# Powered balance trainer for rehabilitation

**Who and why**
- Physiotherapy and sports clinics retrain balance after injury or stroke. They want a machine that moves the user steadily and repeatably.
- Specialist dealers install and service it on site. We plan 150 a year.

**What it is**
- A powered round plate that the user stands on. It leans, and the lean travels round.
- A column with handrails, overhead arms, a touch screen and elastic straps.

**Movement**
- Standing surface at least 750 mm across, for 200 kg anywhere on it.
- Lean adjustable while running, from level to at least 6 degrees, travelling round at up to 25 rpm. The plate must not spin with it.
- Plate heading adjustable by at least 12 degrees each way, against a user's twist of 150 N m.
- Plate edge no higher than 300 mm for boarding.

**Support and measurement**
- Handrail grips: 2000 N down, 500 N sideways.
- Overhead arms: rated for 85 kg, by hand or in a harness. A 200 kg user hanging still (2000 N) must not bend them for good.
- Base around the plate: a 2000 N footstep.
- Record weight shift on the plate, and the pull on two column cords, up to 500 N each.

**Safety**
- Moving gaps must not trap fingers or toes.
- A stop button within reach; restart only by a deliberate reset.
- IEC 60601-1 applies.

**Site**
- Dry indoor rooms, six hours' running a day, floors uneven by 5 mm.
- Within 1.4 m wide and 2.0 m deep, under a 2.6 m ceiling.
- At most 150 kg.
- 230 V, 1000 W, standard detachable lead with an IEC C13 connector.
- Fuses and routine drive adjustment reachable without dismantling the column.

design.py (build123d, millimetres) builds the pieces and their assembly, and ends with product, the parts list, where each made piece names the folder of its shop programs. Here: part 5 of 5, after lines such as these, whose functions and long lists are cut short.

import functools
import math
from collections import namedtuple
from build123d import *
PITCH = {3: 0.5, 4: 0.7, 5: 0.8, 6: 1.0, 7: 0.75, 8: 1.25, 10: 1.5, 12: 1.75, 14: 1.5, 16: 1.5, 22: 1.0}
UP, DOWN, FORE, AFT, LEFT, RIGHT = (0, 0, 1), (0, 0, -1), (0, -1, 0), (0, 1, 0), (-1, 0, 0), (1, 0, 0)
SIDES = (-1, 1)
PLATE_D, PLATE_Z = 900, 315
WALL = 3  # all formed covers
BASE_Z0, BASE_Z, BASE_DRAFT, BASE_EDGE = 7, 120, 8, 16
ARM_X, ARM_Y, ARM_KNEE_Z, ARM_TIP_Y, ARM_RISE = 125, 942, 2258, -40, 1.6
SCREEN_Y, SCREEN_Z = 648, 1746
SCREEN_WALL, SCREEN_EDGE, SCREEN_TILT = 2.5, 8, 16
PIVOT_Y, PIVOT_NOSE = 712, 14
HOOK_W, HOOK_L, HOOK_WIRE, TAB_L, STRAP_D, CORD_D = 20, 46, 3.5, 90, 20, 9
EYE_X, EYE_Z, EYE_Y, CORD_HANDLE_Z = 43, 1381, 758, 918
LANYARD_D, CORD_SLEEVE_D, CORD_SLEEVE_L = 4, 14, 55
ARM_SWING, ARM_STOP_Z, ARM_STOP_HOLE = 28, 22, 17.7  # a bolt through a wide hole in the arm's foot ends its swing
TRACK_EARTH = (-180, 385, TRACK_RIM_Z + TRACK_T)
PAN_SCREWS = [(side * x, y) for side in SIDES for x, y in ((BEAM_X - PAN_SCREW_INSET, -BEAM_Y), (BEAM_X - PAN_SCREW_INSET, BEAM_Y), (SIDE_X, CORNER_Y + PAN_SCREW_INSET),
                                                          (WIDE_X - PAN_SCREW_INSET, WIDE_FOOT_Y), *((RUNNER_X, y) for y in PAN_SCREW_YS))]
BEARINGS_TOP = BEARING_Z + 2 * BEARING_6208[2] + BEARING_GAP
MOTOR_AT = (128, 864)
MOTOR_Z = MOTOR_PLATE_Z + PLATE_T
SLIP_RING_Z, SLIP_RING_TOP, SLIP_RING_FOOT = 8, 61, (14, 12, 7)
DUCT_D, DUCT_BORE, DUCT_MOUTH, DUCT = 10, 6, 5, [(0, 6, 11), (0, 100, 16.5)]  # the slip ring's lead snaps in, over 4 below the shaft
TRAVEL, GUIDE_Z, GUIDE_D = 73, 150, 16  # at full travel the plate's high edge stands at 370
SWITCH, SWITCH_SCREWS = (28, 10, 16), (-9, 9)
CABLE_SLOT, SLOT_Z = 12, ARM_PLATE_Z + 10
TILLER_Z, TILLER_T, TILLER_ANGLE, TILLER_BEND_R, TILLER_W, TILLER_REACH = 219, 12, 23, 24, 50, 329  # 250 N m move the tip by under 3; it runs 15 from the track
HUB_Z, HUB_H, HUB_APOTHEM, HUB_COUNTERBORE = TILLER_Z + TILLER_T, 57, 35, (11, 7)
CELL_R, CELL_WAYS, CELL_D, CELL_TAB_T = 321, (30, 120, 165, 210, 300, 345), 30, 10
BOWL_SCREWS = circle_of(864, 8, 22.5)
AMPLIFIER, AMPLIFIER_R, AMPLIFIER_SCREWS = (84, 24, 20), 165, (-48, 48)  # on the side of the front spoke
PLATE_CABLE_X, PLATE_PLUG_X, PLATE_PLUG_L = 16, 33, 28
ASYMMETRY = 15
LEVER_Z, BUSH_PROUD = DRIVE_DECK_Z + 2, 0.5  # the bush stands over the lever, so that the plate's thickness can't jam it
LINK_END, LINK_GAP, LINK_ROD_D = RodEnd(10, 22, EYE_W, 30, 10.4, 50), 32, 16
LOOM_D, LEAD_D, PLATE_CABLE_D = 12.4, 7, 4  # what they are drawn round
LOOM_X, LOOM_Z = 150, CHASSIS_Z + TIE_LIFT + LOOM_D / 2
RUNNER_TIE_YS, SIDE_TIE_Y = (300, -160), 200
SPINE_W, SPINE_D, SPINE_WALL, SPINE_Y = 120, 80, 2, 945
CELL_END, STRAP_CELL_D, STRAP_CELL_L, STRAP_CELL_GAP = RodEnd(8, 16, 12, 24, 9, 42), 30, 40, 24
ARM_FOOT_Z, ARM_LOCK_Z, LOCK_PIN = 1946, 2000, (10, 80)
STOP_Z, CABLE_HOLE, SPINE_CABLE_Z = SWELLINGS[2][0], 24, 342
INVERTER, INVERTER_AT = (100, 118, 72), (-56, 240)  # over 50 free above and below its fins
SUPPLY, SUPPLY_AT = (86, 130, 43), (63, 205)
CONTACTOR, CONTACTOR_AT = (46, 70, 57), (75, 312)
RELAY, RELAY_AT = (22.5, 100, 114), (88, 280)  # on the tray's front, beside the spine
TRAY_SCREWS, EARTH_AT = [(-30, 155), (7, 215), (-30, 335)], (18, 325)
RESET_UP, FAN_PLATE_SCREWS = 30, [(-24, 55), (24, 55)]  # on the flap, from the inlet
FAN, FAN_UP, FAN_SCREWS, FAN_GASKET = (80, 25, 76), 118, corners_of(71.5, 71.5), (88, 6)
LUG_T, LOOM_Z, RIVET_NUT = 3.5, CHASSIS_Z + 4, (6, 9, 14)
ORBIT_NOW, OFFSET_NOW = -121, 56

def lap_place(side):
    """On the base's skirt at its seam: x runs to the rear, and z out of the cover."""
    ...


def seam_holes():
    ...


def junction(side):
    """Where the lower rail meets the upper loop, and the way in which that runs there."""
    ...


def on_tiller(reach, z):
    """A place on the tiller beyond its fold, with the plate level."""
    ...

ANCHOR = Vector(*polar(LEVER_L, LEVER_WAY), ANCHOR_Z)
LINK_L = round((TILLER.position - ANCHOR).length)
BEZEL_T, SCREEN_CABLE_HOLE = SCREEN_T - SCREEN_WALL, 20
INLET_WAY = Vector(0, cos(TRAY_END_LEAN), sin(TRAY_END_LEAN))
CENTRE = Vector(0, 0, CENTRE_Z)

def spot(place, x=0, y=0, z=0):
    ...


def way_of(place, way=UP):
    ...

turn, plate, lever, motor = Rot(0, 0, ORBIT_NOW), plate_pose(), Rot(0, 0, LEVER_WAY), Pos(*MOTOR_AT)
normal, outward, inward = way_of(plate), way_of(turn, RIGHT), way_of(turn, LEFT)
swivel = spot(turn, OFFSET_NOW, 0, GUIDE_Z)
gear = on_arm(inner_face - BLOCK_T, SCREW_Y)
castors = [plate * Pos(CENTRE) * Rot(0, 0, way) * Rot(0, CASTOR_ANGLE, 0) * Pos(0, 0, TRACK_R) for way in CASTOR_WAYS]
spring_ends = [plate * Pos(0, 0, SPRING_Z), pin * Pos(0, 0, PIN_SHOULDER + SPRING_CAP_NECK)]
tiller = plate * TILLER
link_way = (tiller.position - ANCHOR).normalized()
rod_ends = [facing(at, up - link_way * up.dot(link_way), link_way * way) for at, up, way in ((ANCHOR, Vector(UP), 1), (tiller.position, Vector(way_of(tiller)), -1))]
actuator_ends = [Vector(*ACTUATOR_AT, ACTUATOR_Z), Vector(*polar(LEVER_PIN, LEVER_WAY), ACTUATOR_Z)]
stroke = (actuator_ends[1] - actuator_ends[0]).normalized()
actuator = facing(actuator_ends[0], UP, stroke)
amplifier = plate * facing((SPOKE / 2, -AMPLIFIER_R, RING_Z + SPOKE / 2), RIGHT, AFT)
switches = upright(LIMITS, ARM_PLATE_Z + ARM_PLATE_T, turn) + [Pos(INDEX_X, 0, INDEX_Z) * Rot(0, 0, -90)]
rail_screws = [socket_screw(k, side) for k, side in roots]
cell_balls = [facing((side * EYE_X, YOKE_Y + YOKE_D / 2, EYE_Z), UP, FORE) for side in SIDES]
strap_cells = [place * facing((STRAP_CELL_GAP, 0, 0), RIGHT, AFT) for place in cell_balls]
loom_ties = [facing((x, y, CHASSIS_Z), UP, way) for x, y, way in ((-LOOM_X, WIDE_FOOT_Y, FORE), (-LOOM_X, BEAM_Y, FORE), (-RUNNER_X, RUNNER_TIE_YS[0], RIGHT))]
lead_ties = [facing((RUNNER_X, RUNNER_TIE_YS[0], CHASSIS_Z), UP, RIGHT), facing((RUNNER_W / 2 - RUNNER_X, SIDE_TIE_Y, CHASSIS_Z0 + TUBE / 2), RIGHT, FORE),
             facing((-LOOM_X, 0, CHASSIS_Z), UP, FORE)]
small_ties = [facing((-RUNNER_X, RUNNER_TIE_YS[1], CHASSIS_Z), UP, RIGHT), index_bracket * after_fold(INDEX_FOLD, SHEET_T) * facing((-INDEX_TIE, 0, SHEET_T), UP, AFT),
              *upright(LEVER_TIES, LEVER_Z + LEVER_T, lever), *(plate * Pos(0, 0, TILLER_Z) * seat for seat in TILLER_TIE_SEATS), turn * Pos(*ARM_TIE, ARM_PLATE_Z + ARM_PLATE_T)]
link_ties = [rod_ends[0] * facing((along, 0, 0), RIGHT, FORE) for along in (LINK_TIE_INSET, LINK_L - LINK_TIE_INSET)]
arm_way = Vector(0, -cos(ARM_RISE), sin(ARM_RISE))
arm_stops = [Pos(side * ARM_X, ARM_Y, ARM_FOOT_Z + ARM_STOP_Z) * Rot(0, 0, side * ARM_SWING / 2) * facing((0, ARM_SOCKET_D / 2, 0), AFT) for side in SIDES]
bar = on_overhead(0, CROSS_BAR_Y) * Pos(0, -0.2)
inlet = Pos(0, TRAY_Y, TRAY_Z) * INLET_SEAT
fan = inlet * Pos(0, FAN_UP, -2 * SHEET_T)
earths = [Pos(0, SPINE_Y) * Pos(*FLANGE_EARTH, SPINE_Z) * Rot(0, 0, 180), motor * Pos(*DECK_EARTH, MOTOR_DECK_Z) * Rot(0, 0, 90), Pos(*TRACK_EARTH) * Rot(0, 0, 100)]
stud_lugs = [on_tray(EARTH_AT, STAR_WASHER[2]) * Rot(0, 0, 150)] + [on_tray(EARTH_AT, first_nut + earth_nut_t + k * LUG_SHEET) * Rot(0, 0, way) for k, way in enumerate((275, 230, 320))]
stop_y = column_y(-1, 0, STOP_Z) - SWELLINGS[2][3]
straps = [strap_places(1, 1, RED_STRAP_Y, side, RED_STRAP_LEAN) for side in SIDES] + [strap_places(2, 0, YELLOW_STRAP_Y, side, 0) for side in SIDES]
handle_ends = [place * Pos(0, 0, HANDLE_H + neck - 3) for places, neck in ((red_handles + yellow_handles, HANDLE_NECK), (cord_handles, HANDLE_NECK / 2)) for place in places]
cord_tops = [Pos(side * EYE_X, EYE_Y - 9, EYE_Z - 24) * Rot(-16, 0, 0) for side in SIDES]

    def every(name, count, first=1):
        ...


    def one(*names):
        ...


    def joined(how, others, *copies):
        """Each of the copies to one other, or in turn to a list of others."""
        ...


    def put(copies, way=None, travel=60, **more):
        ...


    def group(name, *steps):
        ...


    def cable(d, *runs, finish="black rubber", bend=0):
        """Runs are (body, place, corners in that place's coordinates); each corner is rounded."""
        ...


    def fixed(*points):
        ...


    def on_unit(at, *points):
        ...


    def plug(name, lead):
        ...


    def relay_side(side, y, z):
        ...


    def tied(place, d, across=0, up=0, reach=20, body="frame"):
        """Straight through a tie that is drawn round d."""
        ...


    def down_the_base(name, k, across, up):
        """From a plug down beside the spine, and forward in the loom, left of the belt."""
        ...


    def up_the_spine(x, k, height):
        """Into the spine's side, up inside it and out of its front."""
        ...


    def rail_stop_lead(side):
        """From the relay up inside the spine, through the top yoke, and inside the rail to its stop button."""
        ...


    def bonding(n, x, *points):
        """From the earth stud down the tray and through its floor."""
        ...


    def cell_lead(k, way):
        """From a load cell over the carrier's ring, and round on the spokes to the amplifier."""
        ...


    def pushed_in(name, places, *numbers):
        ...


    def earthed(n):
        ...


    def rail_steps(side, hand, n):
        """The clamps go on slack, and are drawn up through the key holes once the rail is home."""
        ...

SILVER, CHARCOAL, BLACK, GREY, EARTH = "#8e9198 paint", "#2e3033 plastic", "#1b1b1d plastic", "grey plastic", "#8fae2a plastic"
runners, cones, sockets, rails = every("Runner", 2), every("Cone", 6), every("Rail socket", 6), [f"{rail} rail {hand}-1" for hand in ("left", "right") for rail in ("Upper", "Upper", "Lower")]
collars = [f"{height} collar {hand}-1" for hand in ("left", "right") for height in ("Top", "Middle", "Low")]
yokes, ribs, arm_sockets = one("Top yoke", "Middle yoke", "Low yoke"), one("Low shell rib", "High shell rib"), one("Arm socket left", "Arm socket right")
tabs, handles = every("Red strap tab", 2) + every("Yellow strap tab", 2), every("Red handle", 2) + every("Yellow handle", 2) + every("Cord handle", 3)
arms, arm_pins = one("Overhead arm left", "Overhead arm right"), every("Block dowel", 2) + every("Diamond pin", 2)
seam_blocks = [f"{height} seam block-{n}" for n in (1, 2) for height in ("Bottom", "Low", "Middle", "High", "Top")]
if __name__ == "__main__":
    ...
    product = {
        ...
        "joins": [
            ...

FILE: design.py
            *joined("weld", yokes[2:] * 3 + one("Cord strut"), *every("Pin boss", 2, 2), *one("Cord strut", "Fairlead plate")),
            *joined("weld", sockets, *every("Weld nut", 6)),  # each is welded while a screw holds its thread in step with the socket's
            *joined("weld", "Socket plate-1", *arm_sockets),
            *joined("weld", "Head plate-1", *arm_sockets, *every("Standoff", 2, 4)),
            # TIG welds of the rails and the arms; an arm is quenched and tempered with its plug
            *joined("weld", rails[::3], *rails[2::3]),
            *joined("weld", arms, *every("Arm plug", 2)),
            *joined("press", "Carriage-1", "Swivel race-1", *every("Guide bush", 4)),
            *joined("press", "Orbit shaft-1", *every("Orbit bearing inner", 2)),
            *joined("press", "Bearing housing-1", *every("Orbit bearing outer", 2)),
            *joined("press", "Lead screw-1", *every("Screw bearing inner", 2)),  # the gearmotor slides on, and drives by the flat
            *joined("press", every("End block", 2), *every("Screw bearing outer", 2)),
            *joined("press", "Arm plate-1", *arm_pins),  # the diamond pins with their lands along the guide rods
            *joined("press", "Centre post-1", *every("Pin bush", 2), *every("Hub dowel", 2)),
            *joined("press", one("Swivel ball", "Tray"), "Centre pin-1", "Earth stud-1"),
            *joined("press", one("Orbit shaft", "Orbit gearmotor output"), "Big taper bush-1", "Small taper bush-1"),  # the bush's screws draw up a tapered press fit
            *joined("crimp", "Spine-1", *every("Rivet nut", 3)),
            *joined("press", rails, *cones),
            *joined("clamp", sockets * 2, *every("Rail clamp", 6), *rails),
            *joined("press", ["Foot tube-2", "Short outrigger-1", "Runner-1", "Runner-2", "Runner-1", "Long outrigger-1"], *every("Loom tie", 3), *every("Lead tie", 3)),
            *joined("press", one("Runner", "Index bracket", "Swing lever", "Swing lever", "Tiller", "Tiller", "Tiller", "Arm plate"), *every("Small tie", 8)),
            *joined("tie", one("Link rod", "Link rod", "Hub", "Hub"), *every("Link tie", 2), *every("Hub tie", 2)),
            *joined("glue", rails[::3], *one("Junction wrap left", "Junction wrap right")),
            *joined("glue", "Base cover-1", *every("Lap block", 2)),
            *joined("press", one("Screen bracket") + one("Spine") * 4, "Screen grommet-1", *every("Spine grommet", 4)),
            *joined("glue", rails, *every("Rail plug", 6)),
            *joined("glue", one("Track", "Track", "Fan plate"), *every("Ledge strip", 2), "Fan gasket-1"),
            *joined("glue", rails[1:3] + rails[4:], *one("Upper grip left", "Lower grip left", "Upper grip right", "Lower grip right")),
            *joined("glue", arms, *every("Arm grip", 2)),
            *joined("glue", sorted(every("End block", 2) * 2), *every("Buffer", 4)),
            *joined("glue", one("Orbit shaft", "Swing lever"), "Slip ring rotor-1", "Lever bush-1"),
            *joined("glue", "Standing plate-1", "Rim-1", "Mat-1"),
            *joined("glue", "Front shell-1", *ribs, *seam_blocks, *collars),
            *joined("linked", every("Snap hook", 4), *every("Strap ring", 4)),
        ],
        "tolerances": {"together": [["Centre post", "Tiller"], ["Tiller", "Hub"], ["Centre post", "Hub"]]},
        "joints": [
            {"name": "orbit", "type": "hinge", "on": "frame", "moves": "turning arm", "at": [0, 0, BEARINGS_TOP], "axis": UP},
            {"name": "offset", "type": "slide", "on": "turning arm", "moves": "carriage", "at": swivel, "axis": outward, "range": [-OFFSET_NOW, TRAVEL - OFFSET_NOW]},
            {"name": "plate", "type": "ball", "on": "frame", "moves": "plate", "at": list(CENTRE), "axis": normal, "range": {"tilt": [-15, 15], "lean": [-15, 15], "turn": [-45, 45]}},
            {"name": "asymmetry", "type": "hinge", "on": "frame", "moves": "swing lever", "at": [0, 0, LEVER_Z], "axis": UP, "range": [-ASYMMETRY, ASYMMETRY]},
            {"name": "motor shaft", "type": "hinge", "on": "frame", "moves": "motor shaft", "at": [*MOTOR_AT, MOTOR_Z], "axis": UP},
            {"name": "lead screw", "type": "hinge", "on": "turning arm", "moves": "lead screw", "at": spot(gear), "axis": outward},
            {"name": "float", "type": "slide", "on": "plate", "moves": "swivel ball", "at": swivel, "axis": normal, "range": [-3, 2.5]},  # the pin also turns, on its thrust bearing
            {"name": "actuator swing", "type": "hinge", "on": "frame", "moves": "actuator", "at": list(actuator_ends[0]), "axis": UP, "range": [-5, 5]},
            {"name": "actuator stroke", "type": "slide", "on": "actuator", "moves": "actuator rod", "at": list(actuator_ends[1]), "axis": list(stroke), "range": [-50, 50]},
            {"name": "link", "type": "ball", "on": "swing lever", "moves": "link", "at": list(ANCHOR), "axis": list(link_way), "range": {"tilt": [-45, 45], "lean": [-45, 45], "turn": [-10, 10]}},
            {"name": "screen tilt", "type": "hinge", "on": "frame", "moves": "screen", "at": [0, PIVOT_Y, SCREEN_Z], "axis": RIGHT, "range": [-SCREEN_TILT, SCREEN_TILT],
             "holds_by": ["Friction washer-1", "Screen bracket-1"]},
            {"name": "cross bar", "type": "slide", "on": "left arm", "moves": "cross bar", "at": spot(bar, -ARM_X), "axis": way_of(bar, AFT), "range": [0, 60], "loose": True,
             "after": {"left bar knob": 360, "right bar knob": 360}},  # its two knobs clamp it to both arms, and it lies loose only once they are undone
            *(joint for n, side, hand in ((1, -1, "left"), (2, 1, "right")) for joint in (
                {"name": f"{hand} bar knob", "type": "screw", "on": "cross bar", "moves": f"{hand} ball knob", "at": spot(bar, side * ARM_X), "axis": [side, 0, 0],
                 "pitch": PITCH[8], "range": [0, 4000], "comes_out": True},
                {"name": f"{hand} cell", "type": "ball", "on": "frame", "moves": f"{hand} cell", "at": spot(cell_balls[n - 1]), "axis": FORE, "range": [-5, 5], "slack": True},
                {"name": f"{hand} arm lock", "type": "slide", "on": "frame", "moves": f"{hand} lock pin", "at": [side * ARM_X, ARM_Y, ARM_LOCK_Z], "axis": [side, 0, 0],
                 "range": [0, 90], "comes_out": True},
                {"name": f"{hand} arm swivel", "type": "hinge", "on": "frame", "moves": f"{hand} arm", "at": [side * ARM_X, ARM_Y, ARM_LOCK_Z], "axis": [0, 0, side],
                 "range": [0, ARM_SWING], "after": {f"{hand} arm lock": 90}, "holds_by": [f"Arm lock pin-{n}", arms[n - 1]]})),
            *({"name": f"handle {k + 1}", "type": "ball", "on": "frame", "moves": f"handle {k + 1}", "at": spot(end), "axis": UP, "range": [-5, 5], "slack": True} for k, end in enumerate(handle_ends)),
        ],
        "stops": [{"joint": "offset", "at": -OFFSET_NOW, "between": ["Carriage-1", "Buffer-1"]},
                  {"joint": "offset", "at": TRAVEL - OFFSET_NOW, "between": ["Carriage-1", "Buffer-3"]},
                  *({"joint": "screen tilt", "at": side * SCREEN_TILT, "between": ["Screen bracket-1", "Screen arm-1"]} for side in SIDES),
                  *({"joint": f"{hand} arm swivel", "at": at, "between": [arms[n - 1], f"Arm stop screw-{n}"]} for n, hand in ((1, "left"), (2, "right")) for at in (0, ARM_SWING))],
        "loops": [{"between": ["swivel ball", "carriage"], "type": "ball", "at": swivel, "axis": UP},
                  {"between": ["link", "plate"], "type": "ball", "at": spot(tiller), "axis": way_of(tiller)},
                  {"between": ["actuator rod", "swing lever"], "at": list(actuator_ends[1]), "axis": UP}],
        "couples": [{"follows": "motor shaft", "drive": "orbit", "between": ["Small pulley-1", "Big pulley-1"], "belt": "Belt-1"},
                    {"follows": "lead screw", "drive": "offset", "ratio": -90, "between": ["Lead screw-1", "Lead nut-1"], "unit": True}],
        "springs": [{"copy": "Centre spring-1", "from": ["plate", spot(spring_ends[0])], "to": ["swivel ball", spot(spring_ends[1])]}],
        # Orbit: 3.75 N m x 20 x 0.75 x 2.5. Asymmetry: 1500 N on 190 mm.
        # Offset: 2.4 N m on a lead of 4 at 0.9; 200 kg on the low edge, the centre spring and all friction ask 3100 N.
        "drives": [{"joint": "orbit", "by": one("Orbit gearmotor", "Orbit gearmotor output"), "rated": 135, "peak": 200, "speed": 168, "brake": True},
                   {"joint": "offset", "by": one("Offset gearmotor", "Offset gearmotor output"), "rated": 3300, "peak": 4400, "speed": 12, "brake": True},
                   {"joint": "asymmetry", "by": one("Actuator case", "Actuator rod"), "rated": 250, "peak": 280, "speed": 3, "brake": True}],
        "tools": [{"on": "Mat-1", "at": spot(plate, 0, 0, PLATE_Z), "payload_kg": 200}],
        "carries": [{"on": ["Mat-1"], "newtons": 2000}, {"on": every("Harness eye", 2), "newtons": 2000}],
        # Rails: 230 V 10 A from the fused inlet, to the supply and through two poles of the contactor to the inverter. 24 V 12.5 A from the supply to the board, which draws
        #   7.8 A, 9.8 A at peak, and fuses it: 10 A through the contactor's other poles for both DC motors; 2 A for safety relay, contactor and brakes; 1.5 A for the screen;
        #   1 A for fan, switches and amplifier; 0.5 A for the 5 V 0.5 A converter. Earth goes to the tray's stud, and by a wire each to spine, chassis and track.
        # Orbit motor, 2.6 A: inverter, 4 x 1 mm2. Its brake, 0.8 A, and encoder: the board's output Q1 and counter input, plug "brake". Index switch: plug "index".
        # Offset motor, 3.8 A, 5 A peak: DRV8245 bridge for 35 V, limited to 6 A, plug "slip ring", which also carries its brake (Q3, 0.3 A), its encoder and both limit switches.
        # Actuator, 1.7 A, 2.5 A peak: DRV8871 bridge, limited to 2.7 A, and potentiometer input, plug "actuator". Fan, 0.15 A: plug "fan".
        # Plate load cells: amplifier, RS-485, plug "plate". Strap load cells: analogue inputs, plugs "left cell" and "right cell". Screen and inverter: RS-485.
        # Stop buttons: both contacts of all three go to the safety relay, in series. That opens the inverter's two torque-off inputs and, by plug "relay", drops the contactor, both brakes and the
        #   offset bridge. It closes again only on the reset button, and only if the contactor's mirror contact shows that it had opened.
        "cables": [
            cable(6, ("frame", inlet, (-16, 7, -45), (-16, 7, -64)), on_unit(CONTACTOR_AT, (10, -80, 50), (10, -24, 50))),  # inlet to contactor
            cable(6, ("frame", inlet, (-16, -6, -45), (-16, -6, -58)), on_unit(SUPPLY_AT, (24, -48, 60), (24, -48, SUPPLY[2]))),  # inlet to supply
            cable(3, ("frame", inlet, (-2, 0, -45), (-2, 0, -70)), on_unit(EARTH_AT, (10, -60, 52)), ("frame", stud_lugs[0], (30, 0, 44), (30, 0, 2.2), (16, 0, 2.2)), finish=EARTH),
            bonding(1, 6), bonding(2, 11, (60, 1048, 80), (145, 1020, 62), (180, 950, 62)),
            bonding(3, 0, (-60, 1048, 80), (-142, 1000, LOOM_Z), (-170, 900, LOOM_Z), (-170, 520, LOOM_Z), spot(earths[2], 40, 0, LOOM_Z - TRACK_EARTH[2])),
            cable(6, on_unit(CONTACTOR_AT, (12, -12, CONTACTOR[2]), (12, -12, 84)), on_unit(INVERTER_AT, (-34, 5, 100), (-34, 5, INVERTER[2]))),  # contactor to inverter
            cable(7, on_unit(INVERTER_AT, (INVERTER[0] / 2, -15, 20), (88, -15, 20)), fixed((-144, 900, 248), (-110, 814, 248), (-62, 814, 248)), finish="orange plastic"),  # orbit motor
            cable(5, plug("supply", 62), fixed((-132, 1026, 150), (-30, 1026, 156)), on_unit(SUPPLY_AT, (SUPPLY[0] / 2, -45, 38)), finish="red plastic"),
            cable(5, plug("contactor", 62), fixed((-134, 1034, 166), (7, 1034, 168), (7, 1030, 300)), on_unit(CONTACTOR_AT, (CONTACTOR[0] / 2, -12, 42)), finish="red plastic"),
            cable(3, plug("inverter", 54), on_unit(INVERTER_AT, (70, 11, 34), (INVERTER[0] / 2, 11, 34)), finish=GREY),
            cable(4, plug("fan", 52), fixed((-126, 1040, 200), (-90, 1090, 205)), ("frame", fan, (60, 0, -12), (FAN[0] / 2, 0, -12)), finish=GREY),
            cable(3, plug("relay", 22), fixed((-90, 880, 278), relay_side(-1, 880, 278)), finish="yellow plastic"),
            cable(3, fixed(relay_side(1, 950, 305), (121, 950, 305)), on_unit(CONTACTOR_AT, (-45, -7, 24), (-CONTACTOR[0] / 2, -7, 24)), finish="yellow plastic"),  # mirror contact
            cable(3, fixed(relay_side(1, 950, 275), (124, 950, 275), (122, 1018, 275)), on_unit(INVERTER_AT, (-INVERTER[0] / 2, 35, 30)), finish="yellow plastic"),  # torque off
            cable(4, fixed(relay_side(1, 950, 250), (126, 950, 250), (120, 1060, 200)), ("frame", inlet, (0, RESET_UP, -50), (0, RESET_UP, -19)), finish="yellow plastic"),  # reset
            cable(5, plug("brake", 30), fixed((-112, 870, 276), (-160, 814, 272), (-160, 814, 231)), finish=GREY),
            cable(6, *down_the_base("slip ring", 0, -3.1, 0), fixed((-LOOM_X - 3.1, RUNNER_TIE_YS[0] - 3.1, LOOM_Z)), tied(loom_ties[2], LOOM_D, -3.1),
                  fixed((-42, 280, 54), (-44, 250, 32)), tied(lead_ties[1], LEAD_D), fixed((0, 140, 19), *DUCT[::-1])),
            cable(6, *down_the_base("actuator", 1, 3.1, 0), fixed((3.1 - LOOM_X, RUNNER_TIE_YS[0] + 3.1, LOOM_Z)), tied(loom_ties[2], LOOM_D, 3.1), fixed((0, 302, 50)),
                  tied(lead_ties[0], LEAD_D), fixed((180, 295, 50), (220, 150, 50)), ("actuator", actuator, (36, -80, 0), (36, -20, 0))),

            # The plate's cable is a robot cable, tied on both sides of each joint, with a slack loop between
            cable(PLATE_CABLE_D, *down_the_base("plate", 2, 0, 4.1), tied(lead_ties[2], LEAD_D, 1.5), fixed((-LOOM_X, RUNNER_TIE_YS[1], 57)), tied(small_ties[0], PLATE_CABLE_D, reach=36),
                  fixed((-25, -260, 50), (35, -260, 58), (60, -130, 72)), *(tied(place, PLATE_CABLE_D, reach=15, body="swing lever") for place in small_ties[2:4]),
                  ("swing lever", lever, (336, -14, 76), (330, -26, 104)),
                  *(("link", place * Pos((LINK_ROD_D + PLATE_CABLE_D) / 2, 0), (0, 0, -12), (0, 0, 12)) for place in link_ties),
                  ("link", rod_ends[0], (LINK_L - 30, -26, 0)), ("plate", plate * on_tiller(TILLER_REACH, 0), (4, 36, -34), (30, 68, -8)),
                  *(tied(place, PLATE_CABLE_D, body="plate") for place in small_ties[4:7]),
                  ("plate", plate * Pos(PLATE_CABLE_X, -HUB_APOTHEM - 2.2, HUB_Z), (13, -20, 2.4), (0, 0, 2.4), (0, 0, 18), (0, 0, 44)),
                  ("plate", amplifier * Pos(PLATE_PLUG_X, 0, AMPLIFIER[2] + PLATE_PLUG_L), (45, 0, 26), (0, 0, 26), (0, 0, 0)), finish=GREY),
            cable(3, *down_the_base("index", 3, 0, -3.6), tied(lead_ties[2], LEAD_D, -2), fixed((-160, -55, 62), (-205, -55, 80)), tied(small_ties[1], PLATE_CABLE_D),
                  fixed((-205, 45, 100)), ("frame", switches[2], (-45, 0, 8), (-SWITCH[0] / 2, 0, 8)), finish=GREY),
            *(cell_lead(k, way) for k, way in enumerate(CELL_WAYS)),
            cable(5, ("turning arm", turn, (7, 3.3, SLIP_RING_TOP), (7, 3.3, SLOT_Z), (-90, 3.3, SLOT_Z), (-90, -30, 142))),  # slip ring to offset motor
            cable(3, ("turning arm", turn, (6, -4.2, SLIP_RING_TOP), (6, -4.2, SLOT_Z), (-73, -4.2, SLOT_Z)), ("turning arm", switches[0], (-43, 0, 8), (-SWITCH[0] / 2, 0, 8)), finish=GREY),
            cable(3, ("turning arm", turn, (7, -1.2, SLIP_RING_TOP), (7, -1.2, SLOT_Z), (-79, -1.2, SLOT_Z), (-79, -70, 134), (-12, -70, 134)), tied(small_ties[7], PLATE_CABLE_D, reach=12, body="turning arm"),
                  ("turning arm", switches[1], (-32, 0, 8), (-SWITCH[0] / 2, 0, 8)), finish=GREY),
            cable(5, plug("screen", 28), up_the_spine(-100, 0, SCREEN_Z), fixed((0, PIVOT_Y, SCREEN_Z + 12), (0, SCREEN_Y + BEZEL_T, SCREEN_Z + 3))),
            cable(4, fixed(relay_side(0, SPINE_Y, RELAY_AT[1] + RELAY[1] / 2 - 11)), up_the_spine(RELAY_AT[0], 1, STOP_Z), fixed((0, stop_y + 45, STOP_Z)), finish="yellow plastic"),
            *(rail_stop_lead(side) for side in SIDES),
            *(cable(3, plug(f"{hand} cell", 38 - 5 * k), up_the_spine(5 * k - 110, k, STOP_Z - 6), (f"{hand} cell", place * Pos(0, STRAP_CELL_D / 2, STRAP_CELL_L / 2), (0, 36, 0), (0, 0, 0)), finish=GREY)
              for k, place, hand in zip((2, 3), strap_cells, ("left", "right"))),
            # Elastic straps on the rails, and cords with their end sleeves on the load cells' lanyards
            *(cable(STRAP_D, ("frame", tab, (0, 0, 5 - TAB_L), (0, 0, -TAB_L - 120)), (f"handle {k + 1}", handle_ends[k], (0, 0, 90), (0, 0, 0)), finish="black fabric", bend=300)
              for k, (_, _, tab) in enumerate(straps)),
            *(part for k, hand, cell, top in zip((4, 5), ("left", "right"), strap_cells, cord_tops) for part in (
                cable(LANYARD_D, (f"{hand} cell", cell, (0, 0, STRAP_CELL_L + 26)), fixed((*spot(top)[:2], EYE_Z), spot(top)), finish="black fabric"),
                cable(CORD_SLEEVE_D, ("frame", top, (0, 0, 0), (0, 0, -CORD_SLEEVE_L))),
                cable(CORD_D, ("frame", top, (0, 0, 0), (0, 0, -2 * CORD_SLEEVE_L)), (f"handle {k + 1}", handle_ends[k], (0, 0, 80), (0, 0, 0)), finish="#8c1a20 rubber", bend=300))),
            cable(CORD_D, fixed(spot(cord_tops[0]), (-318, 280, 1078), (-570, -112, 1182)), ("handle 7", handle_ends[6], (0, 0, 0)), bend=900),
        ],
        "order": [
            group("chassis", put("Front beam-1"), put(runners, AFT), put(every("Cross tie", 6) + every("Long outrigger", 2) + every("Short outrigger", 2), UP), put(every("Foot tube", 4), UP),
                  put(every("Pillar", 10) + every("Thread sleeve", 6), UP), put(every("Runner doubler", 2), UP), put(every("Runner doubler", 2, 3), DOWN),
                  put(one("Centre deck", "Motor deck", "Actuator post", "Index bracket"), UP), put(every("Post", 14) + every("Motor post", 3), UP)),
            put("@chassis"), *earthed(2), *pushed_in("Loom tie", loom_ties, 1, 2, 3), *pushed_in("Lead tie", lead_ties, 1, 2, 3), *pushed_in("Small tie", small_ties, 1, 2),
            group("lever", put("Swing lever-1"), put(one("Anchor boss", "Pin boss"), UP), put("Lever bush-1", DOWN), *pushed_in("Small tie", small_ties, 3, 4)),
            # The spindle is built under the press, standing on its flange: the housing, warmed to 80 C, rests on three props through the pulley's holes, and a fitting ring bears on both rings of each bearing
            group("spindle", put("Orbit shaft-1"), put("Shaft key-1", outward), put(one("Big pulley", "Big taper bush"), DOWN, 100), put("Inner spacer-2", DOWN), put("Bearing housing-1", DOWN),
                  put(["Orbit bearing outer-2", "Orbit bearing inner-2"], DOWN), put(one("Inner spacer", "Outer spacer"), DOWN), put(one("Orbit bearing outer", "Orbit bearing inner"), DOWN),
                  put(one("Housing circlip", "Shaft circlip"), DOWN), put(one("Slip ring stator", "Slip ring rotor"), DOWN)),
            put("@lever", UP), put("@spindle", UP, 100), put(every("Housing screw", 6), UP),
            put("Proximity switch-3", UP), put(every("Switch screw", 2, 5), UP),
            group("orbit drive", put(one("Orbit gearmotor", "Orbit gearmotor output")), put("Motor plate-1", DOWN, 80), put(every("Gearbox screw", 4), DOWN),
                  put("Small key-1", RIGHT), put(one("Small pulley", "Small taper bush"), DOWN)),
            put("@orbit drive", UP, 100), put("Belt-1", in_place="threaded"), put("Jack screw-1", AFT, 42), put(every("Motor plate screw", 3), UP),
            put(one("Belly pan", "Slip ring stay"), DOWN), put(every("Pan screw", len(PAN_SCREWS)) + every("Stay screw", 2), DOWN), put(every("Levelling foot", 10), DOWN),
            put(one("Actuator case", "Actuator rod"), UP), put(every("Shoulder screw", 2), UP),
            put("Arm plate-1", UP), put(every("Arm plate screw", 6) + arm_pins + ["Small tie-8"], UP), put(every("Proximity switch", 2), UP), put(every("Switch screw", 4), UP),
            group("motor block", put("End block-1"), put(one("Screw bearing outer", "Screw bearing inner"), outward), put(every("Buffer", 2), outward)),
            group("far block", put("End block-2"), put(["Screw bearing outer-2", "Screw bearing inner-2"], inward), put(every("Buffer", 2, 3), inward)),
            group("swivel", put("Centre pin-1"), put(one("Swivel race", "Swivel ball"), normal, 150)),
            # A sleeve through each end block's bore presses the bearing's inner ring home, while the screw's other end stands on the anvil; the gearmotor slides on last
            group("slide", put("Carriage-1"), put(every("Guide bush", 2), inward), put(every("Guide bush", 2, 3), outward), put("@swivel", path=[[0, 0, -22], way_of(plate, (0, 0, -140))]),
                  put(one("Lead screw", "Lead nut"), outward, 200), put(every("Lead nut screw", 2), outward), put(every("Guide rod", 2), outward, 200),
                  put("@motor block", inward), put("Bearing shim-1", outward), put("@far block", outward),
                  put(one("Offset gearmotor", "Offset gearmotor output"), inward), put(every("Offset motor screw", 4), outward, 30)),
            put("@slide", UP), put(every("Block screw", 6), UP),
            group("link", put("Link rod-1"), *(put(copies, link_way * way) for n, way in ((1, -1), (2, 1)) for copies in (f"Link nut-{n}", [f"Rod end-{n}", f"Rod end ball-{n}"])),
                  put(every("Link tie", 2), in_place="tied")),
            group("tiller", put("Centre post-1"), put("Pin bush-1", way_of(plate, DOWN)), put(["Pin bush-2"] + every("Hub dowel", 2), normal), put("Tiller-1", normal),
                  put("@link", way_of(tiller, DOWN)), put("Tiller screw-1", way_of(tiller, DOWN)), *pushed_in("Small tie", small_ties, 5, 6, 7)),
            put("@tiller", normal, 130), put("Anchor screw-1", UP), put("Track-1", UP, 220), put(every("Track screw", 6) + every("Ledge strip", 2), UP),
            *earthed(3), put(every("Spigot washer", 8), UP), put(one("Tread board", "Step board"), UP), put(every("Tread screw", 8), UP),
            group("base cover", put("Base cover-1"), *(put(f"Lap block-{n}", way_of(lap_place(side), DOWN)) for n, side in enumerate(SIDES, 1))),
            put("@base cover", UP, 320), put(every("Base washer", 8), UP), put(every("Base screw", 8), UP),
            group("carrier", put("Hub-1"), put(every("Spoke", 6), normal), put("Carrier ring-1", normal), put(every("Castor boss", 12) + every("Cell tab", 6), way_of(plate, DOWN))),
            group("platform", put("@carrier"), put(every("Plate load cell", 6), normal), put(every("Cell screw", 6), way_of(plate, DOWN)),
                  *(put(copies, way_of(place, DOWN)) for n, place in enumerate(castors, 1) for copies in (f"Castor shim-{n}", [f"Castor fork-{n}", f"Castor wheel-{n}"])),
                  put("Cell amplifier-1", normal), put(every("Amplifier screw", 2), way_of(amplifier), 25)),
            # The bowl lies on the track until the deck is on; castors, spring and plug are all open from above
            put("Bowl-1", normal, 150), put("@platform", normal, 150), put(every("Hub screw", 6), normal), put(every("Hub tie", 2), in_place="tied"),
            *(put(copy, normal, 90) for copy in one("Thrust bearing", "Centre spring", "Spring cap")),
            group("deck", put("Standing plate-1"), put("Rim-1", normal), put("Mat-1", normal)),
            put("@deck", normal), put(every("Plate screw", 6), normal),
            *(put(f"Bowl screw-{n}", path=[way_of(plate, (0, 0, -30)), way_of(plate, (x / 2, y / 2, 0))]) for n, (x, y) in enumerate(BOWL_SCREWS, 1)),
            group("spine", put("Spine-1"), put("Foot shelf-1", DOWN, 350), put("Socket plate-1", UP, 200), put("Spine flange-1", DOWN), put(arm_sockets, UP),
                  put("Head plate-1", UP), put(every("Standoff", 2, 4), UP), put(every("Standoff", 3), AFT), put(yokes + one("Screen arm") + every("Shell bar", 2), FORE),
                  *(put(every(name, 3, n), way) for name in ("Yoke cheek", "Yoke cap") for n, way in ((1, LEFT), (4, RIGHT))), put(sockets[:3], FORE), put(sockets[3:], FORE),
                  put(every("Pin boss", 2, 2) + one("Cord strut"), UP), put("Fairlead plate-1", FORE),
                  *(put(f"Weld nut-{k + 1}", way_of(place), 15) for k, place in enumerate(rail_screws)),
                  put("Spine grommet-1", LEFT), put("Spine grommet-2", RIGHT), put(every("Spine grommet", 2, 3), FORE, 250)),
            put("@spine", path=[[0, 22, 0], [0, 0, 250]]), put(every("Spine bolt", 6), path=[[0, 0, 110], [0, 250, 0]]),
            group("tray", put("Tray-1"), put(one("Earth stud", "Safety relay"), FORE), put(every("Unit screw", 4, 13), FORE, 130),
                  put(one("Inverter", "Power supply", "Contactor"), path=[[0, 20, 0], [0, 0, 250]]), put(every("Unit screw", 12), path=[[0, 90, 0], [0, 0, 300]]),
                  put("Mains inlet-1", INLET_WAY), put("Reset button-1", -INLET_WAY, 25), put(every("Inlet screw", 2) + one("Reset button nut"), INLET_WAY)),
            put(every("Rivet nut", 3), AFT), *earthed(1), put("@tray", AFT, 250), put(every("Tray screw", 3), path=[[0, 95, 0], [0, 0, 300]]),
            *(put(f"Earth {copy}", AFT) for copy in ("washer-1", "lug-4", "nut-1", "lug-5", "lug-6", "lug-7", "washer-2", "nut-2")),
            group("fan", put("Fan plate-1"), put("Fan-1", -INLET_WAY), put(every("Fan screw", 4), -INLET_WAY), put("Fan gasket-1", INLET_WAY)),
            put("@fan", way_of(fan, AFT), 25), put(every("Fan plate screw", 2), INLET_WAY),
            put(every("Board spacer", 4), LEFT), put("Motion board-1", LEFT), put(every("Board screw", 4), LEFT),
            *(step for n in (1, 2) for step in (group(f"cell {n}", put(f"Strap load cell-{n}"), put([f"Cell rod end-{n}", f"Cell rod end ball-{n}"], AFT), put(f"Eye bolt-{n}", FORE)), put(f"@cell {n}", UP))),
            put(every("Cell anchor screw", 2), UP), put(every("Fairlead", 2), FORE),
            group("front shell", put("Front shell-1"), put(ribs + seam_blocks, AFT, 150), put(one("Stop button"), FORE), put("Stop button nut-1", AFT)),
            put("@front shell", FORE, 300), put(every("Rib screw", 4), AFT),
            *rail_steps(-1, "left", 1), *rail_steps(1, "right", 2),
            put("Top cap-1", UP), put(every("Top cap screw", 2), UP),
            group("screen", put("Touch screen-1"), put("Screen back-1", AFT), put("Screen bracket-1", AFT), put(every("VESA screw", 4) + one("Screen grommet"), AFT),
                  put("Screen bezel-1", FORE), put(every("Bezel screw", 4), AFT)),
            put("Pivot sleeve-1", FORE), put("@screen", FORE), put(every("Friction washer", 2), UP), put("Pivot screw-1", LEFT, 105), put("Pivot nut-1", RIGHT, 30),
            *(step for n in (1, 2) for step in (group(f"arm {n}", put(arms[n - 1]), put(f"Arm plug-{n}", arm_way), put(f"Arm grip-{n}", arm_way, 260), put(f"Harness eye-{n}", arm_way)), put(f"@arm {n}", UP, 200))),
            *(step for k, (side, place) in enumerate(zip(SIDES, arm_stops)) for step in (
                put(f"Arm stop screw-{k + 1}", way_of(place)), put(f"Arm stop nut-{k + 1}", path=[way_of(place, (0, 0, -16)), [-side * 52, 0, 0], [0, 200, 0]]))),
            put("Rear shell-1", AFT, 200), put(every("Rear shell screw", 3), AFT), put("Arm lock pin-1", LEFT, 100), put("Arm lock pin-2", RIGHT, 100),
            *(put(f"Seam screw-{n}", -Vector(hole.along), 20) for n, hole in enumerate(seam_holes(), 1)),
            # The covers of the foot go on after the column's shells, and come off without them
            put("Tail cover-1", AFT, 320), put(every("Base washer", 2, 9), UP, 20), put(every("Base screw", 2, 9), UP, 20),
            *(put(f"Lap screw-{n}", way_of(lap_place(side))) for n, side in enumerate(SIDES, 1)),
            put("Front foot cover-1", path=[[0, -160, 0], [0, 0, 400]]), put("Rear foot cover-1", AFT, 320), put(every("Foot cover screw", 4), UP),
            group("cross bar", put("Cross bar-1"), put("Bar grip-1", RIGHT, 220), *(put(f"{name}-{n}", way) for name in ("Bar stud", "Bar clamp") for n, way in ((1, LEFT), (2, RIGHT)))),
            put("@cross bar", way_of(bar, AFT)), put("Ball knob-1", LEFT), put("Ball knob-2", RIGHT),
            *(put([f"Snap hook-{k + 1}", tabs[k]], turn={"at": spot(hook), "axis": way_of(hook, AFT), "angle": 90}, path=[way_of(hook, (13, 0, 0)), way_of(hook, (0, 0, -40))])
              for k, (_, hook, _) in enumerate(straps)),
            put(every("Hook gate", 4), in_place="opened"),
            *(put([handle, f"Handle grip-{k + 1}"], DOWN) for k, handle in enumerate(handles)),
        ],
        "show": [{"move": {"offset": -OFFSET_NOW}, "seconds": 1},
                 {"move": {"offset": TRAVEL - OFFSET_NOW - 5, "orbit": 360}, "seconds": 2.5, "steady": True},
                 {"move": {"orbit": 720, "asymmetry": ASYMMETRY}, "seconds": 2.5, "steady": True},
                 {"move": {"orbit": 1080, "asymmetry": -ASYMMETRY}, "seconds": 2.5, "steady": True},
                 {"move": {"offset": 0, "asymmetry": 0}, "seconds": 1}],
        "spec": {"size": [1250, 1740, 2400], "grams": 150000, "volts": 230, "watts": 1000,
                 "loads": [*({"on": "Upper rail right-1", "newtons": newtons, "way": way, "at": list(junction(1)[0])} for newtons, way in ((2000, DOWN), (500, RIGHT))),
                           {"joint": "orbit", "newton_metres": 135},
                           {"on": "Tread board-1", "newtons": 2000, "way": DOWN, "at": [310, 495, BASE_Z - WALL]},
                           {"on": "Step board-1", "newtons": 2000, "way": DOWN, "at": [210, -435, BASE_Z - WALL]}]},
    }
